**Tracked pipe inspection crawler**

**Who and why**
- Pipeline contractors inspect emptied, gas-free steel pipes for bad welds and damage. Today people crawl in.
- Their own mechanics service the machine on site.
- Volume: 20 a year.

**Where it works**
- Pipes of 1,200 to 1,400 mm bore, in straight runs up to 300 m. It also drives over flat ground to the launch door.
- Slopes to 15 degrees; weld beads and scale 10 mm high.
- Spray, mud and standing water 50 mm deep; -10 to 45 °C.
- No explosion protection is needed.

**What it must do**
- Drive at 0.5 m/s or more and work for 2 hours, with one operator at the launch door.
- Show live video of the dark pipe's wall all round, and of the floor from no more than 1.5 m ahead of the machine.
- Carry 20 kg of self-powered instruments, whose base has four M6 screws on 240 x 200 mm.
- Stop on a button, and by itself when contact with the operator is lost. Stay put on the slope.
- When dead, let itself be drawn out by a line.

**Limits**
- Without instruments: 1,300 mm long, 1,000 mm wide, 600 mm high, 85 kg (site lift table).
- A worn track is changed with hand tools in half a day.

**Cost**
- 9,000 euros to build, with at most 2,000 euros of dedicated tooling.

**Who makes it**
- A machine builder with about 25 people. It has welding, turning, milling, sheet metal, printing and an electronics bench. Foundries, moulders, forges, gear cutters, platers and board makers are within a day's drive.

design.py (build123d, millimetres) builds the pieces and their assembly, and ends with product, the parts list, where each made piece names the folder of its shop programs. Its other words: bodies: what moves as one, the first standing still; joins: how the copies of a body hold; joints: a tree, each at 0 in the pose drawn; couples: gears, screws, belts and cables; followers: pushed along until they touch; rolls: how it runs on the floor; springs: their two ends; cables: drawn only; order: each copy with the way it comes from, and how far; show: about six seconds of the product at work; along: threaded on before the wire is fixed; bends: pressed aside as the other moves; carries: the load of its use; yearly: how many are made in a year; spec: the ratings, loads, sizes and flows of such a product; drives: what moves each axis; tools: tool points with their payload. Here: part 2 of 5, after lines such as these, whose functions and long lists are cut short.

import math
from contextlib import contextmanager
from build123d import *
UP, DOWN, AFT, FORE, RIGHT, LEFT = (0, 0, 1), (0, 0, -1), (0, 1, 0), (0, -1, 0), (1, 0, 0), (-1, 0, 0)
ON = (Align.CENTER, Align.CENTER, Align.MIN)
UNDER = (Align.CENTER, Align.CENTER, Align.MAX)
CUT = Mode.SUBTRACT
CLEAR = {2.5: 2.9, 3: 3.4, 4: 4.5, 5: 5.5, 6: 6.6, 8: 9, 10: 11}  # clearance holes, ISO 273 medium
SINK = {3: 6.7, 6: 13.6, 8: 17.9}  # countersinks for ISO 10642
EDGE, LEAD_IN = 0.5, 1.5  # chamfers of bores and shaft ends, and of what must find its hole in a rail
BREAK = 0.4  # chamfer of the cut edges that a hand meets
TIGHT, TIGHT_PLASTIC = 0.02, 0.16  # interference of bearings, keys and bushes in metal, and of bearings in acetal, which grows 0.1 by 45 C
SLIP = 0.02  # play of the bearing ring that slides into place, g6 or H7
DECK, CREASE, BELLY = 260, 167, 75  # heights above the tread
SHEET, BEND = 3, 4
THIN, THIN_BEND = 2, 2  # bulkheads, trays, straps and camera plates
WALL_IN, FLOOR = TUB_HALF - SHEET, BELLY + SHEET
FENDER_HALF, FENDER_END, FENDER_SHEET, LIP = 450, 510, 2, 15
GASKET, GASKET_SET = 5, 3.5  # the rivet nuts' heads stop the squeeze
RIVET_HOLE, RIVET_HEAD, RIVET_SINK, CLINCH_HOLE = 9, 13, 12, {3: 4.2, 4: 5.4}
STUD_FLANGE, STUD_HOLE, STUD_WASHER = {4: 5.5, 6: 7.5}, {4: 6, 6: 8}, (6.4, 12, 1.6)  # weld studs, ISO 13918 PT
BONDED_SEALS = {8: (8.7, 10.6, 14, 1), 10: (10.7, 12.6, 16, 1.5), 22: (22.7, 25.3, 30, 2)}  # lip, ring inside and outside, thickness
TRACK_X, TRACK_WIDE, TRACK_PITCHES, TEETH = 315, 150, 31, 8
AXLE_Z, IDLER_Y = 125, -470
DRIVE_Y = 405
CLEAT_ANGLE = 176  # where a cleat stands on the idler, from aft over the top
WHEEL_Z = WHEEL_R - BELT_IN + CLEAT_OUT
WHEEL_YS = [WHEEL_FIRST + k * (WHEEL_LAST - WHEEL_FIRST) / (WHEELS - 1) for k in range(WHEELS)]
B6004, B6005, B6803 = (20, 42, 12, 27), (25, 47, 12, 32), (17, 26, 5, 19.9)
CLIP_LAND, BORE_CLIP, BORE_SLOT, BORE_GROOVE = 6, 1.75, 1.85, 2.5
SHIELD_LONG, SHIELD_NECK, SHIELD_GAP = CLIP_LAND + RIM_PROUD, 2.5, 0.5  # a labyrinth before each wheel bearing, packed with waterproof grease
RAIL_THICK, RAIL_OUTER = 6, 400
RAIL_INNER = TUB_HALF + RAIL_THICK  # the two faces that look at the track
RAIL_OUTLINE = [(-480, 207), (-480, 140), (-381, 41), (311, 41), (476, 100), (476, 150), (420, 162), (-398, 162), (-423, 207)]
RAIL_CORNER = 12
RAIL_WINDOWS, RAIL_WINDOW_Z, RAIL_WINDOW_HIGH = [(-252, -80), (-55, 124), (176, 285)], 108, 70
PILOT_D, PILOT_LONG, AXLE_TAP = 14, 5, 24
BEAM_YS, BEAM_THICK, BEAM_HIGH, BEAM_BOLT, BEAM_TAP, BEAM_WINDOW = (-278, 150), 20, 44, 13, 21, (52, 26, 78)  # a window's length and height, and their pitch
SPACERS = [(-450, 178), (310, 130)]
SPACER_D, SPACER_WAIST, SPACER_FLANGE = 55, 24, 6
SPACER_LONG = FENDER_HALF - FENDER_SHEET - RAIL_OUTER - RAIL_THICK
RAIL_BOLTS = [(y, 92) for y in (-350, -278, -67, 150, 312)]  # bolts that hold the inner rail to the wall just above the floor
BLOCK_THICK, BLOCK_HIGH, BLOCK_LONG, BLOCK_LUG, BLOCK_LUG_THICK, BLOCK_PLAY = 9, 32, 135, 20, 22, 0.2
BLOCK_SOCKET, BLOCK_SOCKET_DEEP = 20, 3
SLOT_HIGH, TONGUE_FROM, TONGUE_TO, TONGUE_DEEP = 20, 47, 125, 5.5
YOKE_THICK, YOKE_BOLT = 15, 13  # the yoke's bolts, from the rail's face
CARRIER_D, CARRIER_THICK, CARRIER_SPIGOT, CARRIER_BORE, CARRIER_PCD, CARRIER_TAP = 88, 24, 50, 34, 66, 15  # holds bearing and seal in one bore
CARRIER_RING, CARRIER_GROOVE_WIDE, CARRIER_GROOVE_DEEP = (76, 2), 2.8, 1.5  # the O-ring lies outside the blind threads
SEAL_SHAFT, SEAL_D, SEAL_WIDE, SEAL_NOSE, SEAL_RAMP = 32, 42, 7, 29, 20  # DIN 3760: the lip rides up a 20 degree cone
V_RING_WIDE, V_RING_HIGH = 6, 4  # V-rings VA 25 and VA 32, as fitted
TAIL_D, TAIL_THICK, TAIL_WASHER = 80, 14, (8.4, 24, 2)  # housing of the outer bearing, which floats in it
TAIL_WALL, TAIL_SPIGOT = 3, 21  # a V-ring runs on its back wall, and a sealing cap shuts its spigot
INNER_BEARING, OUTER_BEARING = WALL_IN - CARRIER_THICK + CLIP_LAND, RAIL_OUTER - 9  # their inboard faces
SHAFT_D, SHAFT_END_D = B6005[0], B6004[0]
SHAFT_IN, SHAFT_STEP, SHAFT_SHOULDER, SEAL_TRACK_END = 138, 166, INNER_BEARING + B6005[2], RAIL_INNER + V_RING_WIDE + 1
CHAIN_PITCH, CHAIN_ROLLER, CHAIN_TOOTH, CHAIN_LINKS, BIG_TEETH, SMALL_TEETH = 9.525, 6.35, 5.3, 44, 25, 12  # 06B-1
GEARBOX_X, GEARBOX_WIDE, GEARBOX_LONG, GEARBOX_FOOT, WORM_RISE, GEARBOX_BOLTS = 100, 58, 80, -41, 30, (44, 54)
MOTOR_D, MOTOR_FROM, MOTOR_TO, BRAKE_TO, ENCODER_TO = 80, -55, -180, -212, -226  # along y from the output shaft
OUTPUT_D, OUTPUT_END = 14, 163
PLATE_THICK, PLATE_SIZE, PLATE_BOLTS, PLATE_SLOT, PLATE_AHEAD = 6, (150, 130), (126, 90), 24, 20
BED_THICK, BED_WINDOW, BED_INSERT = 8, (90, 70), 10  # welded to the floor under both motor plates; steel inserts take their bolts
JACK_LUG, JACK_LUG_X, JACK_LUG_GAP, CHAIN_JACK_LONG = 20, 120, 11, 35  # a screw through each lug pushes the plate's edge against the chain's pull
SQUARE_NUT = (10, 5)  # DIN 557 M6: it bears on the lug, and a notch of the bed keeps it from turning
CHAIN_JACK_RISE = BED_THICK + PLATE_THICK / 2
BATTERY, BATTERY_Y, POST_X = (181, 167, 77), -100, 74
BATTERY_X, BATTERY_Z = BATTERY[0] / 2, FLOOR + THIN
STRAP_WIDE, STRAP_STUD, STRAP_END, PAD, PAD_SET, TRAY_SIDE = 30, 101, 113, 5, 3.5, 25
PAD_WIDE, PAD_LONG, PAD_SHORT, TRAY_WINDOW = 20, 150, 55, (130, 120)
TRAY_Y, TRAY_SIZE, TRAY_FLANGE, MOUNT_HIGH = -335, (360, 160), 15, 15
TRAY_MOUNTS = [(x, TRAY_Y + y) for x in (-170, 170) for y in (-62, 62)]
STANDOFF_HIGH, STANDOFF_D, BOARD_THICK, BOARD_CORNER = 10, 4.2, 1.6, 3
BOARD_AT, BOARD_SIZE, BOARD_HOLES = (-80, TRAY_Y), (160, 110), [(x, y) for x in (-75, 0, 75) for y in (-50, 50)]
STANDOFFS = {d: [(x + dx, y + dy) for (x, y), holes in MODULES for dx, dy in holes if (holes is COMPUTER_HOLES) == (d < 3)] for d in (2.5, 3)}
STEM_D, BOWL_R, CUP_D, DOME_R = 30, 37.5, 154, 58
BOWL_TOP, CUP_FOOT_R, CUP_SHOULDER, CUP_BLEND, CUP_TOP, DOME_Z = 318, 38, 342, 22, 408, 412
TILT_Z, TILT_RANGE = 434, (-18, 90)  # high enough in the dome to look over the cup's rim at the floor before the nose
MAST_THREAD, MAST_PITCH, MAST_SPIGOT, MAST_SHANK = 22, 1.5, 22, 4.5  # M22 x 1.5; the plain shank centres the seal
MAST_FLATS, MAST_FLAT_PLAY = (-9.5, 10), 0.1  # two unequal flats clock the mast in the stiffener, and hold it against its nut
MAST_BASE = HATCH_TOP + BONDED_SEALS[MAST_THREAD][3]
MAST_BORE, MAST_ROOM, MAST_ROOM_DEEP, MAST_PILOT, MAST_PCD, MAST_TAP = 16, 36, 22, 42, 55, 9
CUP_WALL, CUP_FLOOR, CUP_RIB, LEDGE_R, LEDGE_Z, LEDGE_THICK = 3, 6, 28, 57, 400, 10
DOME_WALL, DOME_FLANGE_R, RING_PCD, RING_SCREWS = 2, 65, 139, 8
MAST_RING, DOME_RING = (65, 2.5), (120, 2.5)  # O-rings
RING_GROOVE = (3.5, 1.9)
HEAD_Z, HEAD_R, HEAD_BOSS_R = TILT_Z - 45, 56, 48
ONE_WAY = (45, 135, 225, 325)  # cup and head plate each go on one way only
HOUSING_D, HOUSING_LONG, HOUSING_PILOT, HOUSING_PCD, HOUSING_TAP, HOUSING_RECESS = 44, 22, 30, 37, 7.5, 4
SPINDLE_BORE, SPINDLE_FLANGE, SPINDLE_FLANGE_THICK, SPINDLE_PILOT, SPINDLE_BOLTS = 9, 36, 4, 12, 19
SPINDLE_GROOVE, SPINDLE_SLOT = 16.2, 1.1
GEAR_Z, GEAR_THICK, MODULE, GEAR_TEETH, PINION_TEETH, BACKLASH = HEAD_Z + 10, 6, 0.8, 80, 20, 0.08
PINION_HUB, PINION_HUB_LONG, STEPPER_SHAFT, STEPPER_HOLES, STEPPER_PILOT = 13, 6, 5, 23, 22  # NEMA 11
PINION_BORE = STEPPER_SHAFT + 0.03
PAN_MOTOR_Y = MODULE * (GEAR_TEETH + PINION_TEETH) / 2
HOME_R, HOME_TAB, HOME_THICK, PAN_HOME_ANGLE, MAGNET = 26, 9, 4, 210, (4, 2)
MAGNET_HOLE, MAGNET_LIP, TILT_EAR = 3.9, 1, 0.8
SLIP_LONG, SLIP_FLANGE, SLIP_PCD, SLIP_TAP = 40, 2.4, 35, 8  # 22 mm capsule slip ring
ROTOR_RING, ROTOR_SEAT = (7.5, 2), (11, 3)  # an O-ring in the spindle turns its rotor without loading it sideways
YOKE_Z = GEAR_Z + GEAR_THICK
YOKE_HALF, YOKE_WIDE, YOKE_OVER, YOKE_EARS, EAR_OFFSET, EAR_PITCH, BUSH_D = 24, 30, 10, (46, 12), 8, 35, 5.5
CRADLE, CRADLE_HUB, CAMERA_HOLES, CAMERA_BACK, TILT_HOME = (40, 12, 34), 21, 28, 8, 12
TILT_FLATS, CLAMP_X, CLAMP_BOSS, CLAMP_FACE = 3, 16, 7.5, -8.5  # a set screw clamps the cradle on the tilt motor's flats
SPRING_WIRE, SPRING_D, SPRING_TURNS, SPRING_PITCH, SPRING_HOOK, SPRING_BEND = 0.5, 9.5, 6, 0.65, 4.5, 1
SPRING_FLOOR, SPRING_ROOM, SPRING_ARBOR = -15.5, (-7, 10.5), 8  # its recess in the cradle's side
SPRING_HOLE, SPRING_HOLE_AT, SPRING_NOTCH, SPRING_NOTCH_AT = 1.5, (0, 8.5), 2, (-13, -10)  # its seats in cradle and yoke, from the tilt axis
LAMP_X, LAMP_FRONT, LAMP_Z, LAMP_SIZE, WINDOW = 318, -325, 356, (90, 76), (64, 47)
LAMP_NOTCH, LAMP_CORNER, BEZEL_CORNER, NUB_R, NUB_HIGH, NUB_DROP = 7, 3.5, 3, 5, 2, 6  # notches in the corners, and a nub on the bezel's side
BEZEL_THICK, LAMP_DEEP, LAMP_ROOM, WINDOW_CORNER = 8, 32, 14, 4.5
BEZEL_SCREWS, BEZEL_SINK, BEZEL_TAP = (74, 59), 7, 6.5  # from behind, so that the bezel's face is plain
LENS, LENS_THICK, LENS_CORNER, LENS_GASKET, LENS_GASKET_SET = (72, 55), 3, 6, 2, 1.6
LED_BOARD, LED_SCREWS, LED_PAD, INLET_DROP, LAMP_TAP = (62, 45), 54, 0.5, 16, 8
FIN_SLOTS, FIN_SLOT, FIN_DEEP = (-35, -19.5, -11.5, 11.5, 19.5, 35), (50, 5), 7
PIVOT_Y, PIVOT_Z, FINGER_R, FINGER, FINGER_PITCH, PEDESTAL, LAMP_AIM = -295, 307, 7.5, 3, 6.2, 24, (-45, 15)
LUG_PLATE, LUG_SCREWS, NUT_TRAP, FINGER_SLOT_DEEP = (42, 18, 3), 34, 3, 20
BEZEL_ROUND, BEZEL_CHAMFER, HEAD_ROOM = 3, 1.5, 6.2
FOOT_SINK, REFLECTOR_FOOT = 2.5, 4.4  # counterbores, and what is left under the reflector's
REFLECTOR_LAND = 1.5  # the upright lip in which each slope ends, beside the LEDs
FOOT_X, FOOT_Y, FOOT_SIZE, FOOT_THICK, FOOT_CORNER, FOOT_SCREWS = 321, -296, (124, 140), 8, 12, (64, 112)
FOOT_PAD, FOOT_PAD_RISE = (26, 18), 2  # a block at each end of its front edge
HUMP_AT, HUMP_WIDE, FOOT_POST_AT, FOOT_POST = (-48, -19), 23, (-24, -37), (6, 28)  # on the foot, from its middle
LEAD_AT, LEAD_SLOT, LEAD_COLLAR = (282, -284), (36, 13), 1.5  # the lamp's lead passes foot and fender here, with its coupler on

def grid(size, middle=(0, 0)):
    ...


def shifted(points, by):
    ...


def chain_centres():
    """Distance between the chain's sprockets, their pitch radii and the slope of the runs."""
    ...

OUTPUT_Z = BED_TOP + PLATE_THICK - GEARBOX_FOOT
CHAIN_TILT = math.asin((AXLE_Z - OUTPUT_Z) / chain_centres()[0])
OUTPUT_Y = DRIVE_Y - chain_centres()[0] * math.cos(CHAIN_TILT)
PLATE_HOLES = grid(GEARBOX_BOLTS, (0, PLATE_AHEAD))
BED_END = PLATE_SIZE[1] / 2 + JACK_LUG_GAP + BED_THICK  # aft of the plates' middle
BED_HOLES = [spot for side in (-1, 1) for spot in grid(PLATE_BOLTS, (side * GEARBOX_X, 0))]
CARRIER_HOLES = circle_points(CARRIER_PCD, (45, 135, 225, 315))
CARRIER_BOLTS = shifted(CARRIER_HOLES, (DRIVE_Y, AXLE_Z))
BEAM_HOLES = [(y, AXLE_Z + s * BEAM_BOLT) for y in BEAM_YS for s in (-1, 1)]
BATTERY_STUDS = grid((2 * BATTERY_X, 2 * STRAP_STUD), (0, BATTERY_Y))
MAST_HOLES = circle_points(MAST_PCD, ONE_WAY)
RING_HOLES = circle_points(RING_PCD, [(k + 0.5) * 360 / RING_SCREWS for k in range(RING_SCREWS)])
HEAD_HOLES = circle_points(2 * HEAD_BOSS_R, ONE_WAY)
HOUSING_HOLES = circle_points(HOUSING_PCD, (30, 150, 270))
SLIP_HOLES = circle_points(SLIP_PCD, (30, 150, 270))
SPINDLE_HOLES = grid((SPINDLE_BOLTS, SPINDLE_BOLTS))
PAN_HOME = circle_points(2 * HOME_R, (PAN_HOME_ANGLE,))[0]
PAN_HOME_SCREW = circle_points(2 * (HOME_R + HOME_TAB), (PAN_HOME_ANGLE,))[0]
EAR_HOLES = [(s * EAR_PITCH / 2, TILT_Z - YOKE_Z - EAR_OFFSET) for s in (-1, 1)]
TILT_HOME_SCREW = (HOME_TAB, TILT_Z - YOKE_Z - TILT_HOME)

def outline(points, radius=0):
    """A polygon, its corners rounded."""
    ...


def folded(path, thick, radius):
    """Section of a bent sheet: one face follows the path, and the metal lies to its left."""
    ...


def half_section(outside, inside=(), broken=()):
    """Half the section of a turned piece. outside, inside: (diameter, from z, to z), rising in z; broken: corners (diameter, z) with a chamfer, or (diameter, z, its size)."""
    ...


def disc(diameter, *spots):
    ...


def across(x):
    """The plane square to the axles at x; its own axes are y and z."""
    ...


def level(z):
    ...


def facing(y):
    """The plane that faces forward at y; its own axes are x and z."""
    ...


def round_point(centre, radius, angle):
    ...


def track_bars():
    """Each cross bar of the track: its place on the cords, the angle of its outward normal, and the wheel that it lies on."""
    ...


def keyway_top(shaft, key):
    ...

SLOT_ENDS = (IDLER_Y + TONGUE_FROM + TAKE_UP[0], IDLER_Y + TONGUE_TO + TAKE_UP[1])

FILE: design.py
def rail_sketch(stock=0):
    """The rail's outline in y and z; stock: what the laser leaves on the faces that are milled."""
    with BuildSketch(mode=Mode.PRIVATE) as rail:
        add(outline(RAIL_OUTLINE, RAIL_CORNER))
        for a, b in RAIL_WINDOWS:
            with Locations(((a + b) / 2, RAIL_WINDOW_Z)):
                RectangleRounded(b - a, RAIL_WINDOW_HIGH, RAIL_CORNER, mode=CUT)
        with Locations((sum(SLOT_ENDS) / 2, AXLE_Z)):
            SlotOverall(SLOT_ENDS[1] - SLOT_ENDS[0] - 2 * stock, SLOT_HIGH - 2 * stock, mode=CUT)
        with Locations((DRIVE_Y, AXLE_Z)):
            Circle(CARRIER_SPIGOT / 2 - stock, mode=CUT)
        with Locations([(y, WHEEL_Z) for y in WHEEL_YS]):
            Circle(PILOT_D / 2 - stock, mode=CUT)
        with Locations(BEAM_HOLES + SPACERS + RAIL_BOLTS):
            Circle(CLEAR[8] / 2, mode=CUT)
        if not stock:
            with Locations(CARRIER_BOLTS):
                Circle(CLEAR[6] / 2, mode=CUT)
    return rail.sketch


def rail_windows(face):
    return face.inner_wires().sort_by(SortBy.LENGTH)[-len(RAIL_WINDOWS):]


def make_track_rail(stock=0):
    with BuildPart() as rail:
        extrude(rail_sketch(stock), amount=RAIL_THICK, dir=UP)
        if not stock:
            chamfer([edge for face in rail.faces().filter_by(Axis.Z) for wire in (face.outer_wire(), *rail_windows(face)) for edge in wire.edges()], BREAK)
    return rail.part


BEAM_LONG = RAIL_OUTER - RAIL_INNER
YOKE_HOLES = [(s * (BEAM_LONG / 2 - YOKE_BOLT), 0) for s in (-1, 1)]


def make_cross_beam():
    with BuildPart() as beam:
        with BuildSketch():
            Rectangle(BEAM_LONG, BEAM_HIGH)
            Circle(10 / 2, mode=CUT)
            with GridLocations(BEAM_WINDOW[2], 0, 2, 1):
                SlotOverall(*BEAM_WINDOW[:2], mode=CUT)
        extrude(amount=BEAM_THICK / 2, both=True)
        for end in (-1, 1):
            extrude(across(end * BEAM_LONG / 2) * disc(8, (-BEAM_BOLT, 0), (BEAM_BOLT, 0)), amount=-end * BEAM_TAP, mode=CUT)
    return beam.part


def make_take_up_yoke():
    with BuildPart() as yoke:
        Box(BEAM_LONG - 4, BLOCK_HIGH, YOKE_THICK, align=ON)
        with Locations(YOKE_HOLES):
            Hole(CLEAR[8] / 2)
    return yoke.part


def make_slide_block():
    """x runs aft from the axle, z away from the rail."""
    with BuildPart() as block:
        with BuildSketch():
            Circle(BLOCK_HIGH / 2)
            Rectangle(BLOCK_LONG, BLOCK_HIGH, align=(Align.MIN, Align.CENTER))
        extrude(amount=BLOCK_THICK)
        with Locations((BLOCK_LONG - BLOCK_LUG / 2, 0)):
            Box(BLOCK_LUG, BLOCK_HIGH, BLOCK_LUG_THICK, align=ON)
        with BuildSketch():
            with Locations(((TONGUE_FROM + TONGUE_TO) / 2, 0)):
                SlotOverall(TONGUE_TO - TONGUE_FROM, SLOT_HIGH - BLOCK_PLAY)
        extrude(amount=-TONGUE_DEEP)
        chamfer(block.edges().group_by(Axis.Z)[0], LEAD_IN)
        extrude(level(BLOCK_THICK) * disc(BLOCK_SOCKET), amount=-BLOCK_SOCKET_DEEP, mode=CUT)
        with Locations(Location((0, 0, 0), (180, 0, 0))):
            CounterSinkHole(CLEAR[8] / 2, SINK[8] / 2, counter_sink_angle=90)
        extrude(across(BLOCK_LONG) * disc(8, (0, YOKE_BOLT - BLOCK_PLAY)), amount=-BLOCK_LUG, mode=CUT)
    return block.part


def make_skirt_spacer():
    a, b = SPACER_FLANGE, SPACER_LONG - SPACER_FLANGE
    with BuildPart() as spacer:
        revolve(half_section([(SPACER_D, 0, a), (SPACER_WAIST, a, b), (SPACER_D, b, SPACER_LONG)], [(8, 0, SPACER_LONG)], [(SPACER_D, 0), (SPACER_D, SPACER_LONG)]))
    return spacer.part


CARRIER_GROOVE_D = sum(CARRIER_RING)


def make_seal_carrier(milled=True):
    """z runs outward from the inside of the tub's wall. Its spigot centres it in the rail, and its end is the V-ring's face."""
    top, clip, bore = SHEET + RAIL_THICK, INNER_BEARING - WALL_IN, B6005[1] + SLIP
    shoulder, spigot = clip + B6005[2], CARRIER_SPIGOT - 0.1
    inside = [(bore, -CARRIER_THICK, clip - BORE_SLOT), (B6005[1] + BORE_GROOVE, clip - BORE_SLOT, clip), (bore, clip, shoulder), (SEAL_D, shoulder, SEAL_WIDE), (CARRIER_BORE, SEAL_WIDE, top)]
    with BuildPart() as carrier:
        revolve(half_section([(CARRIER_D, -CARRIER_THICK, 0), (spigot, 0, top)], inside,
                             [(CARRIER_D, -CARRIER_THICK), (bore, -CARRIER_THICK), (SEAL_D, shoulder), (spigot, top, LEAD_IN)]))
        if milled:
            with BuildSketch():
                Circle((CARRIER_GROOVE_D + CARRIER_GROOVE_WIDE) / 2)
                Circle((CARRIER_GROOVE_D - CARRIER_GROOVE_WIDE) / 2, mode=CUT)
            extrude(amount=-CARRIER_GROOVE_DEEP, mode=CUT)
            extrude(disc(6, *CARRIER_HOLES), amount=-CARRIER_TAP, mode=CUT)
    return carrier.part


def make_bearing_housing():
    """z runs outward from the outer rail's inner face."""
    bore, spigot = B6004[1] + SLIP, CARRIER_SPIGOT - 0.1
    inside = [(SHAFT_D + 2 * SHIELD_GAP, -TAIL_THICK, TAIL_WALL - TAIL_THICK), (bore, TAIL_WALL - TAIL_THICK, TAIL_SPIGOT)]
    with BuildPart() as housing:
        revolve(half_section([(TAIL_D, -TAIL_THICK, 0), (spigot, 0, TAIL_SPIGOT)], inside, [(SHAFT_D, -TAIL_THICK), (bore, TAIL_SPIGOT), (spigot, TAIL_SPIGOT)]))
        with Locations(CARRIER_HOLES):
            Hole(6 / 2)
    return housing.part


def make_motor_plate(drilled=True):
    with BuildPart() as plate:
        with BuildSketch():
            RectangleRounded(*PLATE_SIZE, 8)
            with Locations(grid(PLATE_BOLTS)):
                SlotOverall(PLATE_SLOT, CLEAR[6], rotation=90, mode=CUT)
        extrude(amount=PLATE_THICK)
        if drilled:
            with Locations([Location((x, y, 0), (180, 0, 0)) for x, y in PLATE_HOLES]):
                CounterSinkHole(CLEAR[6] / 2, SINK[6] / 2, counter_sink_angle=90)
    return plate.part


def make_motor_bed(drilled=True):
    """About the middle between the two motor plates. Its top is masked for the coat, so that they are clamped on bare metal."""
    with BuildPart() as bed:
        with BuildSketch():
            with Locations((0, BED_END)):
                RectangleRounded(2 * GEARBOX_X + PLATE_SIZE[0], BED_END + PLATE_SIZE[1] / 2, 8, align=(Align.CENTER, Align.MAX))
                with GridLocations(2 * JACK_LUG_X, 0, 2, 1):  # seats of the jack lugs and their nuts
                    Rectangle(JACK_LUG + 0.2, 2 * BED_THICK, mode=CUT)
                    Rectangle(SQUARE_NUT[0] + EDGE, 2 * (BED_THICK + SQUARE_NUT[1] + EDGE), mode=CUT)
            with GridLocations(2 * GEARBOX_X, 0, 2, 1):
                RectangleRounded(*BED_WINDOW, 12, mode=CUT)
        extrude(amount=BED_THICK)
        if drilled:
            with Locations(BED_HOLES):
                Hole(BED_INSERT / 2)
    return bed.part


def make_jack_lug(drilled=True):
    """y = 0 stands on the floor."""
    with BuildPart() as lug:
        with BuildSketch() as face:
            Rectangle(JACK_LUG, JACK_LUG, align=(Align.CENTER, Align.MIN))
            fillet(face.vertices().group_by(Axis.Y)[-1], 6)
            if drilled:
                add(disc(CLEAR[6], (0, CHAIN_JACK_RISE)), mode=CUT)
        extrude(amount=BED_THICK)
    return lug.part


# Trays

def make_battery_tray():
    half = BATTERY[0] + PAD_SET + THIN
    with BuildPart() as tray:
        extrude(facing(0) * folded([(-half, TRAY_SIDE), (-half, 0), (half, 0), (half, TRAY_SIDE)], THIN, THIN_BEND), amount=STRAP_END, both=True)
        with Locations(shifted(BATTERY_STUDS, (0, -BATTERY_Y))):
            Hole(STUD_HOLE[6] / 2)
        with BuildSketch():
            with GridLocations(2 * BATTERY_X, 0, 2, 1):
                RectangleRounded(*TRAY_WINDOW, 10)
        extrude(amount=THIN, mode=CUT)
    return tray.part


def make_battery_strap():
    leg, top = BATTERY[1] / 2 + PAD_SET, BATTERY[2] + PAD_SET
    with BuildPart() as strap:
        extrude(across(0) * folded([(-STRAP_END, 0), (-leg, 0), (-leg, top), (leg, top), (leg, 0), (STRAP_END, 0)], THIN, THIN_BEND), amount=STRAP_WIDE / 2, both=True)
        fillet(strap.edges().filter_by(Axis.Z).filter_by(lambda e: e.length < THIN + 1), 4)
        with Locations((0, -STRAP_STUD), (0, STRAP_STUD)):
            Hole(STUD_HOLE[6] / 2)
    return strap.part


def make_battery_pad(long=PAD_LONG):
    with BuildPart() as pad:
        with BuildSketch():
            RectangleRounded(PAD_WIDE, long, 3)
        extrude(amount=PAD)
    return pad.part


def make_strap_pad():
    return make_battery_pad(PAD_SHORT)


def make_electronics_tray():
    half = TRAY_SIZE[1] / 2
    with BuildPart() as tray:
        extrude(across(0) * folded([(-half, TRAY_FLANGE), (-half, 0), (half, 0), (half, TRAY_FLANGE)], THIN, THIN_BEND), amount=TRAY_SIZE[0] / 2, both=True)
        with Locations(shifted(TRAY_MOUNTS, (0, -TRAY_Y))):
            Hole(CLEAR[4] / 2 + 0.25)
        with Locations(shifted(STANDOFFS[2.5] + STANDOFFS[3], (0, -TRAY_Y))):
            Hole(STANDOFF_D / 2)
    return tray.part


def bare_board(size, holes, corner=BOARD_CORNER, hole=3.2):
    with BuildPart() as board:
        with BuildSketch():
            RectangleRounded(*size, corner)
            with Locations(holes):
                Circle(hole / 2, mode=CUT)
        extrude(amount=BOARD_THICK)
    return board.part


def make_controller_board():
    return bare_board(BOARD_SIZE, BOARD_HOLES)


# Camera head

def make_mast(milled=True):
    top, stem = BOWL_TOP - MAST_BASE, STEM_D / 2
    neck = top - math.sqrt(BOWL_R ** 2 - stem ** 2)
    spigot = [(MAST_THREAD, -MAST_SPIGOT, 0), (STEM_D, 0, neck)]
    with BuildPart() as mast:
        with BuildSketch(Plane.XZ) as section:
            with BuildLine():
                Polyline((0, -MAST_SPIGOT), *[(d / 2, z) for d, *ends in spigot for z in ends])
                RadiusArc((stem, neck), (BOWL_R, top), -BOWL_R)
                Polyline((BOWL_R, top), (MAST_PILOT / 2, top), (MAST_PILOT / 2, top + 3), (0, top + 3), (0, -MAST_SPIGOT))
            make_face()
            chamfer(section.vertices().sort_by_distance((MAST_THREAD / 2, -MAST_SPIGOT, 0))[0], 1)
            chamfer(section.vertices().sort_by_distance((MAST_PILOT / 2, top + 3, 0))[0], EDGE)
        revolve(axis=Axis.Z)
        with Locations((0, 0, top + 3)):
            CounterBoreHole(MAST_BORE / 2, MAST_ROOM / 2, MAST_ROOM_DEEP + 3)
        extrude(level(top) * disc(4, *MAST_HOLES), amount=-MAST_TAP, mode=CUT)
        if milled:
            with Locations([(x + math.copysign(MAST_THREAD / 2, x), 0, -MAST_SHANK) for x in MAST_FLATS]):
                Box(MAST_THREAD, MAST_THREAD, MAST_SPIGOT, align=UNDER, mode=CUT)
    return mast.part


def ring_groove(ring):
    with BuildSketch(mode=Mode.PRIVATE) as groove:
        Circle((sum(ring) + RING_GROOVE[0]) / 2)
        Circle((sum(ring) - RING_GROOVE[0]) / 2, mode=CUT)
    return groove.sketch


def make_camera_cup():
    r, hole = CUP_D / 2, MAST_PILOT / 2 + 0.2
    shoulder, top, ledge, seat = [z - BOWL_TOP for z in (CUP_SHOULDER, CUP_TOP, LEDGE_Z, HEAD_Z)]
    inner = r - CUP_WALL
    with BuildPart() as cup:
        with BuildSketch(Plane.XZ) as section:
            Polygon((hole, 0), (CUP_FOOT_R, 0), (r, shoulder), (r, top), (inner, top), (inner, ledge), (LEDGE_R, ledge), (LEDGE_R, ledge - 4), (LEDGE_R + 7, ledge - LEDGE_THICK),
                    (inner, ledge - LEDGE_THICK), (inner, shoulder + 2), (CUP_FOOT_R + CUP_WALL, CUP_FLOOR), (hole, CUP_FLOOR), align=None)
            for corner, radius in (((r, shoulder), CUP_BLEND), ((inner, shoulder + 2), CUP_BLEND - CUP_WALL), ((r, top), 1.5)):
                fillet(section.vertices().sort_by_distance((*corner, 0))[0], radius)
        revolve(axis=Axis.Z)
        extrude(level(seat) * disc(9, *HEAD_HOLES), amount=11 - seat)
        with Locations([Rot(0, 0, angle) * Pos(HEAD_BOSS_R, 0, seat - 2) for angle in ONE_WAY]):  # ribs from the bosses to the wall
            Box(inner + 1 - HEAD_BOSS_R, CUP_WALL, CUP_RIB, align=(Align.MIN, Align.CENTER, Align.MAX))
        extrude(level(seat) * disc(4, *HEAD_HOLES), amount=-8, mode=CUT)
        extrude(level(ledge) * disc(4, *RING_HOLES), amount=-7.5, mode=CUT)
        extrude(disc(CLEAR[4] + 0.3, *MAST_HOLES), amount=CUP_FLOOR, mode=CUT)
        extrude(ring_groove(MAST_RING), amount=RING_GROOVE[1], mode=CUT)
        extrude(level(ledge) * ring_groove(DOME_RING), amount=-RING_GROOVE[1], mode=CUT)
        with Locations((0, r, ledge)):  # drains the rim at the back
            Box(6, 2 * CUP_WALL + 1, 2, align=ON, mode=CUT)
    return cup.part


def make_dome_ring():
    top, outer = CUP_TOP - LEDGE_Z, CUP_D / 2 - CUP_WALL - 0.3
    with BuildPart() as ring:
        revolve(Plane.XZ * outline([(DOME_FLANGE_R + 0.3, 0), (outer, 0), (outer, top), (DOME_R + 0.3, top), (DOME_R + 0.3, DOME_WALL), (DOME_FLANGE_R + 0.3, DOME_WALL)]))
        with Locations([(x, y, top) for x, y in RING_HOLES]):
            CounterSinkHole(CLEAR[3] / 2 + 0.1, SINK[3] / 2, counter_sink_angle=90)
    return ring.part


def make_head_plate():
    with BuildPart() as plate:
        with BuildSketch():
            Circle(HEAD_R)
            Circle(HOUSING_PILOT / 2, mode=CUT)
            with Locations((0, PAN_MOTOR_Y)):
                Circle(STEPPER_PILOT / 2 + 0.15, mode=CUT)
                with Locations(grid((STEPPER_HOLES, STEPPER_HOLES))):
                    Circle(CLEAR[2.5] / 2, mode=CUT)
            with Locations(HOUSING_HOLES + [PAN_HOME_SCREW]):
                Circle(CLEAR[3] / 2, mode=CUT)
            with Locations(HEAD_HOLES):
                Circle(CLEAR[3] / 2 + 0.3, mode=CUT)
            with Locations((0, -HEAD_BOSS_R + 8)):  # the home switch's lead goes down here
                Circle(8, mode=CUT)
        extrude(amount=THIN)
    return plate.part


LOWER_BEARING = HOUSING_RECESS - HOUSING_LONG  # its underside, from the head plate's
SPINDLE_CLIP = LOWER_BEARING - SPINDLE_SLOT - 0.1


def make_pan_housing():
    seat, wide = B6803[1] - TIGHT / 2, B6803[2]
    bore = [(seat, -HOUSING_LONG, LOWER_BEARING + wide), (B6803[1] - 2, LOWER_BEARING + wide, THIN - wide), (seat, THIN - wide, THIN)]
    with BuildPart() as housing:
        revolve(half_section([(HOUSING_D, -HOUSING_LONG, 0), (HOUSING_PILOT - 0.2, 0, THIN)], bore, [(seat, -HOUSING_LONG), (seat, THIN), (HOUSING_PILOT, THIN)]))
        extrude(disc(3, *HOUSING_HOLES), amount=-HOUSING_TAP, mode=CUT)
        extrude(level(-HOUSING_LONG) * disc(4, *SLIP_HOLES), amount=SLIP_TAP, mode=CUT)
    return housing.part


def make_pan_spindle():
    top = GEAR_Z - HEAD_Z
    groove, end, flange = SPINDLE_CLIP, 1 - HOUSING_LONG, top - SPINDLE_FLANGE_THICK
    journal, seat = B6803[0] - SLIP, end + ROTOR_SEAT[1]
    steps = [(journal, end, groove), (SPINDLE_GROOVE, groove, groove + SPINDLE_SLOT), (journal, groove + SPINDLE_SLOT, THIN), (B6803[3] - 0.4, THIN, flange),
             (SPINDLE_FLANGE, flange, top), (SPINDLE_PILOT - 0.05, top, top + 4)]
    with BuildPart() as spindle:
        revolve(half_section(steps, [(ROTOR_SEAT[0], end, seat), (SPINDLE_BORE, seat, top + 4)], [(journal, end), (ROTOR_SEAT[0], end), (SPINDLE_PILOT, top + 4), (SPINDLE_BORE, top + 4)]))
        with Locations(SPINDLE_HOLES):
            Hole(3 / 2)
    return spindle.part


def involute_gear(teeth):
    """Spur gear of 20 degrees pressure angle, with a tooth on +x."""
    pitch, pressure = MODULE * teeth / 2, math.radians(20)
    base, root, tip = pitch * math.cos(pressure), pitch - 1.25 * MODULE, pitch + MODULE
    involute = lambda r: math.tan(a := math.acos(min(base / r, 1))) - a
    half = lambda r: (math.pi * MODULE / 2 - BACKLASH) / (2 * pitch) + involute(pitch) - involute(r)
    start = max(base, root)
    with BuildSketch(mode=Mode.PRIVATE) as gear:
        with BuildLine():
            for k in range(teeth):
                point = lambda r, s, n=k: round_point((0, 0), r, n * math.tau / teeth + s * half(r))
                for s in (-1, 1):
                    ThreePointArc(*[point(r, s) for r in (start, (start + tip) / 2, tip)])
                    if start > root:
                        Line(point(root, s), point(start, s))
                Line(point(tip, -1), point(tip, 1))
                Line(point(root, 1), point(root, -1, k + 1))
        make_face()
    return gear.sketch


def gear_outline(teeth, hobbed):
    return involute_gear(teeth) if hobbed else disc(MODULE * (teeth + 2))


def make_pan_gear(hobbed=True):
    with BuildPart() as gear:
        extrude(gear_outline(GEAR_TEETH, hobbed), amount=GEAR_THICK, dir=UP)
        Hole(SPINDLE_PILOT / 2)
        with Locations(SPINDLE_HOLES):
            Hole(CLEAR[3] / 2)
        with Locations((*PAN_HOME, GEAR_THICK)):  # the magnet goes in from above, onto a lip
            CounterBoreHole(3 / 2, MAGNET_HOLE / 2, GEAR_THICK - MAGNET_LIP)
    return gear.part


def make_pan_pinion(hobbed=True):
    with BuildPart() as pinion:
        extrude(gear_outline(PINION_TEETH, hobbed), amount=GEAR_THICK, dir=UP)
        Cylinder(PINION_HUB / 2, PINION_HUB_LONG, align=UNDER)
        Hole(PINION_BORE / 2)
        extrude(across(0) * disc(3, (0, -PINION_HUB_LONG / 2)), amount=PINION_HUB, mode=CUT)
    return pinion.part


def make_tilt_yoke(reamed=True):
    axis = TILT_Z - YOKE_Z
    with BuildPart() as yoke:
        path = [(-YOKE_HALF, axis + YOKE_OVER), (-YOKE_HALF, 0), (YOKE_HALF, 0), (YOKE_HALF, axis + YOKE_OVER)]
        extrude(facing(0) * folded(path, THIN, THIN_BEND), amount=YOKE_WIDE / 2, both=True)
        fillet(yoke.edges().filter_by(Axis.X).filter_by(lambda e: e.center().Z > axis), 4)
        with BuildSketch(across(YOKE_HALF)):
            with Locations((0, axis - EAR_OFFSET)):
                RectangleRounded(*YOKE_EARS, 4)
        extrude(amount=-THIN)
        Hole(SPINDLE_PILOT / 2)
        with Locations(SPINDLE_HOLES):
            Hole(CLEAR[3] / 2)
        with BuildSketch(across(YOKE_HALF)):
            add(disc(9.5, (0, axis)))
            add(disc(CLINCH_HOLE[3], *EAR_HOLES))
        extrude(amount=-THIN, mode=CUT)
        with BuildSketch(across(-YOKE_HALF)):
            add(disc(BUSH_D - TIGHT if reamed else BUSH_D - 1, (0, axis)))
            add(disc(CLEAR[3], TILT_HOME_SCREW))
            SlotCenterPoint((-YOKE_WIDE / 2, axis + SPRING_NOTCH_AT[1]), *shifted([SPRING_NOTCH_AT], (0, axis)), SPRING_NOTCH)
        extrude(amount=THIN, mode=CUT)
    return yoke.part

def make_camera_cradle():
    wide, deep, _ = CRADLE
    holes = grid((CAMERA_HOLES, CAMERA_HOLES))
    with BuildPart() as cradle:
        Box(*CRADLE)
        fillet(cradle.edges().filter_by(Axis.X), 2)
        with Locations((SPRING_FLOOR, 0, SPRING_ROOM[0])):
            Box(wide, deep, SPRING_ROOM[1] - SPRING_ROOM[0], align=(Align.MAX, Align.CENTER, Align.MIN), mode=CUT)
        extrude(across(0) * disc(SPRING_ARBOR), amount=-CRADLE_HUB)
        extrude(across(0) * disc(9), amount=CRADLE_HUB)
        extrude(facing(0) * disc(CLAMP_BOSS, (CLAMP_X, 0)), amount=-CLAMP_FACE)
        extrude(facing(deep / 4) * disc(5, *holes), amount=deep / 4 - CAMERA_BACK)
        Box(21, deep, 21, mode=CUT)
        extrude(facing(CAMERA_BACK) * disc(1.7, *holes), amount=7, mode=CUT)
        extrude(across(CRADLE_HUB) * disc(STEPPER_SHAFT + 0.2), amount=-1.5, mode=CUT)
        with BuildSketch(across(CRADLE_HUB)):  # takes the tilt motor's shaft with its two flats
            Circle(STEPPER_SHAFT / 2 + 0.1)
            Rectangle(TILT_FLATS + 0.1, 2 * STEPPER_SHAFT, mode=Mode.INTERSECT)
        extrude(amount=-8, mode=CUT)
        with Locations(facing(CLAMP_FACE).location * Pos(CLAMP_X, 0)):
            CounterBoreHole(3.2 / 2, 4 / 2, 6, -CLAMP_FACE)
        extrude(across(SPRING_FLOOR) * disc(SPRING_HOLE, SPRING_HOLE_AT), amount=-SPRING_FLOOR, mode=CUT)
        extrude(across(-CRADLE_HUB) * disc(4), amount=8, mode=CUT)
        extrude(across(-wide / 2) * disc(MAGNET[0] + 0.2, (0, -TILT_HOME)), amount=MAGNET[1], mode=CUT)
    return cradle.part


def spring_legs():
    """The angle at which the tilt spring's coil begins, the angle that it is wound through, and the lengths of its two legs."""
    r, angles, lengths = SPRING_D / 2, [], []
    for seat, wide, sense in ((SPRING_HOLE_AT, SPRING_HOLE, 1), (SPRING_NOTCH_AT, SPRING_NOTCH, -1)):
        far = math.hypot(*seat)
        angles.append(math.degrees(math.atan2(*seat) + sense * ((wide - SPRING_WIRE) / 2 / far + math.acos(r / far))))
        lengths.append(math.sqrt(far ** 2 - r ** 2))
    return angles[0], 360 * SPRING_TURNS + (angles[1] - angles[0]) % 360, lengths


def spring_path():
    """The wire's middle, from its hook in the cradle to its hook in the yoke; x is up, and z runs to the left."""
    start, wound, (first, last) = spring_legs()
    coil = Rot(0, 0, start) * Helix(SPRING_PITCH, SPRING_PITCH * wound / 360, SPRING_D / 2)
    inner, outer = coil @ 0 + Vector(0, -first).rotate(Axis.Z, start), coil @ 1 + Vector(0, last).rotate(Axis.Z, start + wound)
    hook = Vector(0, 0, SPRING_HOOK)
    with BuildLine() as path:
        FilletPolyline(inner - hook, inner, coil @ 0, radius=SPRING_BEND)
        add(coil)
        FilletPolyline(coil @ 1, outer, outer + hook, radius=SPRING_BEND)
    return path.wire()


def make_tilt_spring():
    path = spring_path()
    with BuildPart() as spring:
        with BuildSketch(Plane(path @ 0, z_dir=path % 0)):
            Circle(SPRING_WIRE / 2)
        sweep(path=path)
    return spring.part


# Lamp: z looks forward from the joint between body and bezel, y is up

def lamp_outline():
    with BuildSketch(mode=Mode.PRIVATE) as rim:
        Rectangle(*LAMP_SIZE)
        with Locations(grid(LAMP_SIZE)):
            Circle(LAMP_NOTCH, mode=CUT)
        fillet(rim.vertices(), LAMP_CORNER)
    return rim.sketch


def make_lamp_body():
    with BuildPart() as body:
        extrude(lamp_outline(), amount=LAMP_DEEP, dir=DOWN)
        with BuildSketch():
            RectangleRounded(*WINDOW, WINDOW_CORNER)
        extrude(amount=-LAMP_ROOM, mode=CUT)
        with BuildSketch(level(-LAMP_DEEP)):
            with Locations([(x, 0) for x in FIN_SLOTS]):
                SlotOverall(*FIN_SLOT, rotation=90)
        extrude(amount=FIN_DEEP, mode=CUT)
        with Locations([Location((x, y, -LAMP_DEEP), (180, 0, 0)) for x, y in grid(BEZEL_SCREWS)]):
            CounterBoreHole(CLEAR[3] / 2, HEAD_ROOM / 2, BEZEL_SINK)
        extrude(level(-LAMP_ROOM) * disc(3, *LED_HOLES), amount=-LAMP_TAP, mode=CUT)
        extrude(level(-LAMP_DEEP) * disc(8, (0, -INLET_DROP)), amount=LAMP_DEEP - LAMP_ROOM, mode=CUT)
        extrude(facing(-LAMP_SIZE[1] / 2) * disc(3, *LUG_HOLES), amount=-LAMP_TAP, mode=CUT)
    return body.part


LAMP_JOINT = LAMP_FRONT + BEZEL_THICK
LUG_HOLES = [(s * LUG_SCREWS / 2, LAMP_JOINT - PIVOT_Y) for s in (-1, 1)]
LENS_RECESS = LENS_THICK + LENS_GASKET_SET


def make_lamp_bezel():
    nub = (LAMP_SIZE[0] / 2 + NUB_HIGH - NUB_R, -NUB_DROP)
    with BuildPart() as bezel:
        with BuildSketch() as frame:
            add(lamp_outline())
            with Locations(nub):
                Circle(NUB_R)
            fillet(frame.vertices().filter_by(lambda v: abs(v.X - LAMP_SIZE[0] / 2) < 0.01 and abs(v.Y - nub[1]) < NUB_R), LAMP_NOTCH)
            RectangleRounded(*WINDOW, BEZEL_CORNER, mode=CUT)
        extrude(amount=BEZEL_THICK)
        fillet(bezel.faces().sort_by(Axis.Z)[-1].outer_wire().edges(), BEZEL_ROUND)
        chamfer(bezel.faces().sort_by(Axis.Z)[-1].inner_wires()[0].edges(), BEZEL_CHAMFER)
        with BuildSketch():
            RectangleRounded(LENS[0] + 1, LENS[1] + 1, LENS_CORNER + EDGE)
        extrude(amount=LENS_RECESS, mode=CUT)
        extrude(disc(3, *grid(BEZEL_SCREWS)), amount=BEZEL_TAP, mode=CUT)
    return bezel.part


def make_lamp_lens():
    with BuildPart() as lens:
        with BuildSketch():
            RectangleRounded(*LENS, LENS_CORNER)
        extrude(amount=LENS_THICK)
    return lens.part


def make_lens_gasket():
    with BuildPart() as gasket:
        with BuildSketch():
            RectangleRounded(*LENS, LENS_CORNER)
            RectangleRounded(*WINDOW, WINDOW_CORNER, mode=CUT)
        extrude(amount=LENS_GASKET)
    return gasket.part


LED_HOLES = [(s * LED_SCREWS / 2, 0) for s in (-1, 1)]


def make_led_board():
    return bare_board(LED_BOARD, LED_HOLES, WINDOW_CORNER)


def make_thermal_pad():
    """Keeps the board's copper off the lamp's body, and lets its heat through."""
    with BuildPart() as pad:
        with BuildSketch():
            RectangleRounded(*LED_BOARD, WINDOW_CORNER)
            add(disc(CLEAR[3], *LED_HOLES), mode=CUT)
            add(disc(8, (0, -INLET_DROP)), mode=CUT)
        extrude(amount=LED_PAD)
    return pad.part


def make_reflector():
    """A trough over the LEDs; it stands on the board at its two ends."""
    high, slot, throat = LAMP_ROOM - LED_PAD - BOARD_THICK - EDGE, (46, 10), 3
    under = throat - REFLECTOR_LAND
    with BuildPart() as reflector:
        with BuildSketch():
            RectangleRounded(*LED_BOARD, WINDOW_CORNER)
        extrude(amount=high)
        with BuildSketch(level(throat)):
            Rectangle(*slot)
        with BuildSketch(level(high)):
            Rectangle(slot[0], LED_BOARD[1] - 3)
        loft(mode=CUT)
        Box(*slot, throat, align=ON, mode=CUT)
        Box(slot[0], LED_BOARD[1], under, align=ON, mode=CUT)
        for s in (-1, 1):  # room for the resistors and the lead
            extrude(across(0) * outline([(s * 7, under), (s * 23, under), (s * 23, high - 2), (s * 21, high - 2)]), amount=slot[0] / 2, both=True, mode=CUT)
        with Locations((-LED_SCREWS / 2, 0, high), (LED_SCREWS / 2, 0, high)):
            CounterBoreHole(CLEAR[3] / 2, HEAD_ROOM / 2, high - REFLECTOR_FOOT)
    return reflector.part


LUG_TOP_Z = LAMP_Z - LAMP_SIZE[1] / 2 - PIVOT_Z  # from the pivot
LUG_UNDER = LUG_TOP_Z - LUG_PLATE[2]
PIVOT_HOLE = 5.3


def make_lamp_lug():
    with BuildPart() as lug:
        with BuildSketch(level(LUG_TOP_Z)):
            RectangleRounded(*LUG_PLATE[:2], 3)
            with GridLocations(LUG_SCREWS, 0, 2, 1):
                Circle(CLEAR[3] / 2, mode=CUT)
        extrude(amount=-LUG_PLATE[2])
        for s in (-1, 1):
            with BuildSketch(across(s * FINGER_PITCH / 2)):
                Circle(FINGER_R)
                Rectangle(2 * FINGER_R, LUG_TOP_Z, align=(Align.CENTER, Align.MIN))
                Circle(PIVOT_HOLE / 2, mode=CUT)
            extrude(amount=FINGER / 2, both=True)
    return lug.part


def under_lug(angle, along):
    """A point of the lug plate's underside, about the pivot, with the lamp swung by an angle."""
    turn = math.radians(angle)
    return round_point(round_point((0, 0), LUG_UNDER, turn + math.pi / 2), along, turn)


def make_lamp_foot():
    """About the middle of its underside."""
    wide, long = FOOT_SIZE
    px, py, pz = LAMP_X - FOOT_X, PIVOT_Y - FOOT_Y, PIVOT_Z - DECK
    slot = (LEAD_AT[0] - FOOT_X, LEAD_AT[1] - FOOT_Y)
    with BuildPart() as hump:
        extrude(across(0) * outline([(-32, 1), (22, 1), (22, 27), (-12, 27), (-32, 10)]), amount=HUMP_WIDE / 2, both=True)
        fillet(hump.edges().filter_by(lambda edge: edge.center().Z > 2), 3)
    with BuildPart() as foot:
        with BuildSketch() as plate:
            Rectangle(wide, long)
            chamfer(plate.vertices(), FOOT_CORNER)
        extrude(amount=FOOT_THICK)
        chamfer(foot.edges().group_by(Axis.Z)[-1], 2)
        with BuildSketch():
            with Locations([(s * (wide - FOOT_PAD[0]) / 2, (FOOT_PAD[1] - long) / 2 - FOOT_PAD_RISE) for s in (-1, 1)]):
                RectangleRounded(*FOOT_PAD, 4)
        extrude(amount=FOOT_THICK + FOOT_PAD_RISE)
        chamfer(foot.edges().group_by(Axis.Z)[-1], 1)
        with BuildSketch(level(FOOT_THICK)):  # the rib along the outer edge
            with Locations((wide / 2 - 8, 0)):
                SlotOverall(long - 2 * FOOT_CORNER - 8, 8, rotation=90)
        extrude(amount=5)
        extrude(across(px) * outline([(py - 42, 1), (py + 24, 1), (py + 24, 20), (py - 34, 20), (py - 42, 14)]), amount=17, both=True)
        shoulders = [under_lug(LAMP_AIM[0], 9), under_lug(LAMP_AIM[0], 4), (0, 0), under_lug(LAMP_AIM[1], -4), under_lug(LAMP_AIM[1], -10)]
        with BuildSketch(across(px)):  # the pedestal, whose shoulders end the lamp's swing
            with Locations((py, pz)):
                Circle(FINGER_R)
                Polygon((shoulders[-1][0], 1 - pz), (shoulders[0][0], 1 - pz), *shoulders, align=None)
        extrude(amount=PEDESTAL / 2, both=True)
        with Locations([(px + s * FINGER_PITCH / 2, py, pz) for s in (-1, 1)]):  # three fingers, long enough to close on the lug
            Box(FINGER + 0.2, 2 * PEDESTAL, 2 * FINGER_SLOT_DEEP, mode=CUT)
        extrude(across(px) * disc(PIVOT_HOLE, (py, pz)), amount=PEDESTAL, both=True, mode=CUT)
        with BuildSketch(across(px - PEDESTAL / 2)):  # traps the clamp's nut
            with Locations((py, pz)):
                RegularPolygon(8.2 / 2, 6, major_radius=False)
        extrude(amount=NUT_TRAP, mode=CUT)
        with Locations(HUMP_AT):
            add(hump.part)
            Box(HUMP_WIDE - 6, 24, 23, align=ON, mode=CUT)  # hollow from below
        extrude(disc(FOOT_POST[0], FOOT_POST_AT), amount=FOOT_POST[1])
        fillet(foot.edges(Select.LAST).sort_by(Axis.Z)[-1], 2)
        with BuildSketch():  # a collar lines the fender's slot, and keeps its edge off the lead
            with Locations(slot):
                SlotOverall(*[size + 2 * LEAD_COLLAR for size in LEAD_SLOT])
        extrude(amount=-FENDER_SHEET)
        with BuildSketch():
            with Locations(slot):
                SlotOverall(*LEAD_SLOT)
        extrude(amount=FOOT_THICK, both=True, mode=CUT)
        with Locations([(x, y, FOOT_THICK) for x, y in grid(FOOT_SCREWS)]):
            CounterBoreHole(CLEAR[4] / 2 + 0.25, 4.5, FOOT_SINK)
    return foot.part


# Standard parts

KEYS = {2.5: 2, 3: 2.5, 4: 3, 5: 4, 6: 5, 8: 6}
SMALL_KEYS = {3: 2, 4: 2.5, 6: 4, 8: 5}
FLATS = {4: 7, 6: 10, 8: 13}
PITCHES = {2.5: 0.45, 3: 0.5, 4: 0.7, 5: 0.8, 6: 1, 8: 1.25, 10: 1.5}
FLANGES = {4: 10, 6: 14.2, 8: 18}


def hexagon(flats):
    with BuildSketch(mode=Mode.PRIVATE) as six:
        RegularPolygon(flats / 2, 6, major_radius=False)
    return six.sketch


def socket_screw(d, length, head, key, under=0):
    """head: its outline as (radius, z) from the rim upward."""
    top = head[-1][1]
    with BuildPart() as screw:
        revolve(Plane.XZ * outline([(0, -length), (0.4 * d, -length), (d / 2, 0.1 * d - length), (d / 2, under), *head, (0, top)]))
        extrude(level(top) * hexagon(key), amount=-0.55 * (top - under), mode=CUT)
    return screw.part


def make_cap_screw(d, length):
    r = {2.5: 4.5, 3: 5.5, 4: 7, 6: 10}[d] / 2
    return socket_screw(d, length, [(r, 0), (r, 0.9 * d), (0.9 * r, d)], KEYS[d])


def make_button_screw(d, length):
    r, high = {3: 5.7, 4: 7.6, 6: 10.5, 8: 14}[d] / 2, 0.55 * d
    with BuildPart() as screw:
        with BuildSketch(Plane.XZ):
            with BuildLine():
                Polyline((0.47 * r, high), (0, high), (0, -length), (0.4 * d, -length), (d / 2, 0.1 * d - length), (d / 2, 0), (r, 0), (r, 0.15 * high))
                RadiusArc((r, 0.15 * high), (0.47 * r, high), -1.1 * r)
            make_face()
        revolve(axis=Axis.Z)
        extrude(level(high) * hexagon(SMALL_KEYS[d]), amount=-0.6 * high, mode=CUT)
    return screw.part


def make_countersunk_screw(d, length):
    return socket_screw(d, length, [(1.12 * d, 0)], SMALL_KEYS[d], -0.62 * d)


def make_tapping_screw():
    with BuildPart() as screw:
        revolve(Plane.XZ * outline([(0, -6.5), (0.2, -6.5), (1.1, -4.7), (1.1, 0), (2.1, 0), (2.1, 1), (1.4, 1.8), (0, 1.8)]))
        with Locations((0, 0, 1.8)):
            Box(2, 0.5, 2, mode=CUT)
            Box(0.5, 2, 2, mode=CUT)
    return screw.part


def make_set_screw(d, length):
    with BuildPart() as screw:
        Cylinder(d / 2, length, align=UNDER)
        chamfer(screw.edges().group_by(Axis.Z)[0], 0.12 * d)
        extrude(hexagon(d / 2), amount=-0.4 * length, mode=CUT)
    return screw.part


def flanged_hexagon(d, high):
    with BuildPart() as head:
        extrude(hexagon(FLATS[d]), amount=high)
        Cone(0.475 * FLATS[d] + 1.732 * high, 0.475 * FLATS[d], high, align=ON, mode=Mode.INTERSECT)
        revolve(Plane.XZ * outline([(0, 0), (FLANGES[d] / 2, 0), (FLANGES[d] / 2, 0.15 * d), (0.48 * FLATS[d], 0.3 * d), (0, 0.3 * d)]))
    return head.part


def make_flange_bolt(d, length):
    with BuildPart() as bolt:
        Cylinder(d / 2, length, align=UNDER)
        chamfer(bolt.edges().group_by(Axis.Z)[0], 0.7 * PITCHES[d])
        add(flanged_hexagon(d, {6: 6.6, 8: 8.1}[d]))
    return bolt.part


def make_flange_nut(d):
    with BuildPart() as nut:
        add(flanged_hexagon(d, max(d, 4.6)))
        Hole(d / 2)
    return nut.part


def make_hexagon_bolt(d, length, flats, high):
    with BuildPart() as bolt:
        Cylinder(d / 2, length, align=UNDER)
        chamfer(bolt.edges().group_by(Axis.Z)[0], 0.6)
        extrude(hexagon(flats), amount=high)
    return bolt.part


def make_nut(d, flats, high, collar=0):
    with BuildPart() as nut:
        extrude(hexagon(flats), amount=high)
        if collar:
            Cylinder(0.45 * flats, high + collar, align=ON)
        Hole(d / 2)
    return nut.part


def make_square_nut():
    with BuildPart() as nut:
        Box(SQUARE_NUT[0], *SQUARE_NUT, align=ON)
        Hole(6 / 2)
    return nut.part


def make_ring(bore, outside, thick):
    with BuildPart() as ring:
        Cylinder(outside / 2, thick, align=ON)
        if bore:
            Hole(bore / 2)
    return ring.part


def make_stud(d, length):
    """As welded; its thread begins 2 above the sheet."""
    with BuildPart() as stud:
        revolve(half_section([(STUD_FLANGE[d], 0, 1), (d - 0.66 * PITCHES[d], 1, 2), (d, 2, length)], broken=[(d, length)]))
    return stud.part


def make_clinch_nut(d):
    outside, high = {3: (6.3, 1.5), 4: (7.9, 2)}[d]
    with BuildPart() as nut:
        revolve(half_section([(CLINCH_HOLE[d], -0.9, 0), (outside, 0, high)], [(d, -0.9, high)]))
    return nut.part


def make_insert():
    with BuildPart() as insert:
        revolve(half_section([(4, -6, 0)], [(3, -6, 0)]))
    return insert.part


def make_rivet_nut():
    with BuildPart() as nut:
        revolve(half_section([(RIVET_HOLE, -17.5, 0), (RIVET_HEAD, 0, GASKET_SET)]))
        with Locations((0, 0, GASKET_SET)):
            CounterBoreHole(6 / 2, 7.2 / 2, GASKET_SET + 4.7, GASKET_SET + 15.5)
    return nut.part


def make_flush_rivet_nut():
    with BuildPart() as nut:
        revolve(half_section([(RIVET_HOLE, -19, (RIVET_HOLE - RIVET_SINK) / 2), (RIVET_SINK, 0)]))
        CounterBoreHole(6 / 2, 7.2 / 2, 6, 17)
    return nut.part


def make_seal_ring(d):
    return make_ring(*BONDED_SEALS[d][1:])


def make_seal_lip(d):
    """As it is before the bolt squeezes it to the ring's thickness."""
    bore, web, _, thick = BONDED_SEALS[d]
    half = [(bore / 2, 0.2), ((3 * bore + web) / 8, 0.65), ((bore + web) / 4, 0.65), (web / 2, 0.5)]
    with BuildPart() as lip:
        revolve(Plane.XZ * outline([(r, (0.5 - h) * thick) for r, h in half] + [(r, (0.5 + h) * thick) for r, h in half[::-1]]))
    return lip.part


def make_o_ring(bore, cord):
    with BuildPart() as ring:
        Torus((bore + cord) / 2, cord / 2)
    return ring.part


def make_grommet(hole, bore, panel):
    with BuildPart() as grommet:
        with Locations((0, 0, 1), (0, 0, -panel - 1)):
            Cylinder(hole / 2 + 2, 2)
        fillet(grommet.edges(), 0.8)
        Cylinder(hole / 2, panel, align=UNDER)
        Hole(bore / 2)
        fillet(grommet.edges().filter_by(GeomType.CIRCLE).filter_by(lambda e: abs(e.radius - bore / 2) < 0.01), 0.4)
    return grommet.part


def make_inner_ring(bearing):
    return make_ring(bearing[0], bearing[3], bearing[2])


def make_outer_ring(bearing):
    _, outside, wide, inner = bearing
    with BuildPart() as ring:
        Cylinder(outside / 2, wide, align=ON)
        Hole(inner / 2 + 0.05)
        with Locations((0, 0, 0), (0, 0, wide)):  # the seals lie a little deep
            Cylinder(0.15 * inner + 0.35 * outside, 0.6, mode=CUT)
    return ring.part


def make_bore_circlip(bore):
    outer = (bore + BORE_GROOVE) / 2
    with BuildPart() as ring:
        with BuildSketch():
            Circle(outer)
            with Locations((0, -0.8)):
                Circle(outer - 3.3, mode=CUT)
            with GridLocations(12, 0, 2, 1):
                with Locations((0, 4.3 - outer)):
                    Circle(2.6)
                    Circle(1.25, mode=CUT)
            Rectangle(7.1, bore, align=(Align.CENTER, Align.MAX), mode=CUT)
        extrude(amount=BORE_CLIP)
    return ring.part


def make_shaft_circlip(groove, thick, wide):
    with BuildPart() as ring:
        with BuildSketch():
            with Locations((0, 0.2 * wide)):
                Circle(groove / 2 + 0.8 * wide)
            with Locations([(s * 1.35 * wide, -groove / 2 - 0.45 * wide) for s in (-1, 1)]):
                Circle(0.7 * wide)
                Circle(0.33 * wide, mode=CUT)
            Circle(groove / 2, mode=CUT)
            Rectangle(1.4 * wide, groove, align=(Align.CENTER, Align.MAX), mode=CUT)
        extrude(amount=thick)
    return ring.part


def make_key(key):
    with BuildPart() as body:
        with BuildSketch():
            SlotOverall(key[2], key[0])
        extrude(amount=key[1])
    return body.part


def make_shaft_seal():
    r, h, w = SEAL_SHAFT / 2, (SEAL_D - SEAL_SHAFT) / 2, SEAL_WIDE
    ring = [(0.93, 0), (1, 0.1), (1, 0.9), (0.93, 1), (0.76, 1), (0.72, 0.95), (0.72, 0.28)]
    lip = [(0.3, 0.28), (0.25, 0.42), (0.36, 0.8), (0.3, 0.95), (0.23, 0.95), (0, 0.72), (0.205, 0.28), (0, 0.1), (0, 0.04), (0.22, 0)]
    with BuildPart() as seal:
        revolve(Plane.XZ * outline([(r + a * h, b * w) for a, b in ring] + [(r + a * h, b * w) for a, b in lip]))
    return seal.part


def make_sealing_cap():
    """A rubber-coated steel cup; z = 0 is its closed face."""
    with BuildPart() as cap:
        Cylinder(B6004[1] / 2 + 0.1, SEAL_WIDE, align=UNDER)
        chamfer(cap.edges().filter_by(GeomType.CIRCLE), EDGE)
        extrude(level(-SEAL_WIDE) * disc(B6004[1] - 4), amount=SEAL_WIDE - 1.5, mode=CUT)
    return cap.part


def make_v_ring(shaft):
    """Stretched on the shaft; its lip presses on the face z = 0."""
    r = shaft / 2
    with BuildPart() as ring:
        revolve(Plane.XZ * outline([(r - 0.5, V_RING_WIDE), (r + V_RING_HIGH, V_RING_WIDE), (r + V_RING_HIGH, 3), (r + 1.5, 2.6), (r + 5.5, 0.6), (r + 5, -0.2), (r - 0.5, 1.8)]))
    return ring.part


def make_chain_sprocket(teeth, hub, long, bore, key):
    """A gap between two teeth, the keyway and the set screw lie on +x."""
    p, seat, t = CHAIN_PITCH / 2 / math.sin(math.pi / teeth), 0.505 * CHAIN_ROLLER, math.radians(70 - 45 / teeth)
    tip, side = p + 1.9, CHAIN_TOOTH / 2
    end = (p - seat * math.cos(t), seat * math.sin(t))
    far = (end[0] + 5 * math.sin(t), end[1] + 5 * math.cos(t))
    with BuildSketch(mode=Mode.PRIVATE) as gap:
        with BuildLine():
            ThreePointArc(end, (p - seat, 0), (end[0], -end[1]))
            Polyline((end[0], -end[1]), (far[0], -far[1]), (tip + 2, 0), far, end)
        make_face()
    with BuildPart() as sprocket:
        revolve(Plane.XZ * outline([(0, -side), (tip - 4, -side), (tip, 1.2 - side), (tip, side - 1.2), (tip - 4, side), (hub / 2, side), (hub / 2, long - side), (0, long - side)]))
        with BuildSketch():
            with PolarLocations(0, teeth):
                add(gap.sketch)
        extrude(amount=side, both=True, mode=CUT)
        Hole(bore / 2)
        Box(keyway_top(bore, key), key[0], 3 * long, align=(Align.MIN, Align.CENTER, Align.CENTER), mode=CUT)
        extrude(across(0) * disc(4, (0, long / 2)), amount=hub, mode=CUT)
    return sprocket.part


DRIVE_TURN = next(angle for _, angle, wheel in track_bars() if wheel == 3) + 3.5 * 360 / TEETH  # a tooth and the keys of the drive shaft
IDLER_TURN = CLEAT_ANGLE + 180 / TEETH


def chain_pins():
    """The pins in y and z, counterclockwise, and the angle of one on the small sprocket."""
    centres, r1, r2, slope = chain_centres()
    run, lean = centres * math.cos(slope) / CHAIN_PITCH, math.pi / 2 + slope
    wrap1, wrap2 = BIG_TEETH * lean / math.pi, SMALL_TEETH * (1 - lean / math.pi)  # in pitches
    under, above = CHAIN_TILT - lean, CHAIN_TILT + lean  # where the runs leave the sprockets
    first = (math.radians(DRIVE_TURN) - under) * BIG_TEETH / math.tau % 1
    big, small, pins = (DRIVE_Y, AXLE_Z), (OUTPUT_Y, OUTPUT_Z), []
    for s in [(first + k) % CHAIN_LINKS for k in range(CHAIN_LINKS)]:
        if s < wrap1:
            pins.append(round_point(big, r1, s * math.tau / BIG_TEETH + under))
        elif s < wrap1 + run:
            pins.append(round_point(round_point(big, r1, above), (s - wrap1) * CHAIN_PITCH, above + math.pi / 2))
        elif s < wrap1 + run + wrap2:
            turn = above + (s - wrap1 - run) * math.tau / SMALL_TEETH
            pins.append(round_point(small, r2, turn))
        else:
            pins.append(round_point(round_point(small, r2, under), (s - wrap1 - run - wrap2) * CHAIN_PITCH, under + math.pi / 2))
    return pins, math.degrees(turn)


def make_chain():
    pins = chain_pins()[0]
    links = [Location(((a[0] + b[0]) / 2, (a[1] + b[1]) / 2), math.degrees(math.atan2(b[1] - a[1], b[0] - a[0]))) for a, b in zip(pins, pins[1:] + pins[:1])]
    with BuildPart() as chain:
        extrude(across(0) * disc(CHAIN_ROLLER, *pins), amount=6, both=True)
        for plates, inner in ((links[::2], 2.86), (links[1::2], 4.3)):
            for x in (inner, -inner - 1.2):
                with BuildSketch(across(x)):
                    with Locations(plates):
                        SlotCenterToCenter(CHAIN_PITCH, 8.2)
                extrude(amount=1.2)
    return chain.part


# Bought units. The gearmotor lies about its output axis, with the motor forward.

MOTOR_POSTS = [(s * 10, MOTOR_FROM - 25, WORM_RISE + MOTOR_D / 2 + 6) for s in (-1, 1)]
BRAKE_POST, ENCODER_POST = (0, (MOTOR_TO + BRAKE_TO) / 2, WORM_RISE + 41), (0, (BRAKE_TO + ENCODER_TO) / 2, WORM_RISE + 26)


def make_gearbox():
    with BuildPart() as box:
        with Locations((0, 0, GEARBOX_FOOT)):
            Box(GEARBOX_WIDE - 4, GEARBOX_LONG, 97, align=ON)
        fillet(box.edges().filter_by(Axis.X), 6)
        extrude(across(0) * disc(56), amount=GEARBOX_WIDE / 2, both=True)
        extrude(facing(0) * disc(46, (0, WORM_RISE)), amount=-MOTOR_FROM)
        extrude(facing(MOTOR_FROM) * disc(MOTOR_D, (0, WORM_RISE)), amount=-7)
        extrude(across(0) * disc(17.1), amount=GEARBOX_WIDE, both=True, mode=CUT)
        extrude(level(GEARBOX_FOOT) * disc(6, *grid(GEARBOX_BOLTS)), amount=12, mode=CUT)
    return box.part


def can(diameter, start, end, posts):
    with BuildPart() as body:
        extrude(facing(start) * disc(diameter, (0, WORM_RISE)), amount=start - end)
        chamfer(body.edges().group_by(Axis.Y)[0], 2)
        with Locations(posts):
            Cylinder(4, 10, align=UNDER)
    return body.part


def make_drive_motor():
    return can(MOTOR_D, MOTOR_FROM, MOTOR_TO, MOTOR_POSTS)


def make_drive_brake():
    return can(MOTOR_D - 4, MOTOR_TO, BRAKE_TO, [BRAKE_POST])


def make_drive_encoder():
    return can(44, BRAKE_TO, ENCODER_TO, [ENCODER_POST])


OUTPUT_KEY_X = (SHAFT_IN + OUTPUT_END) / 2
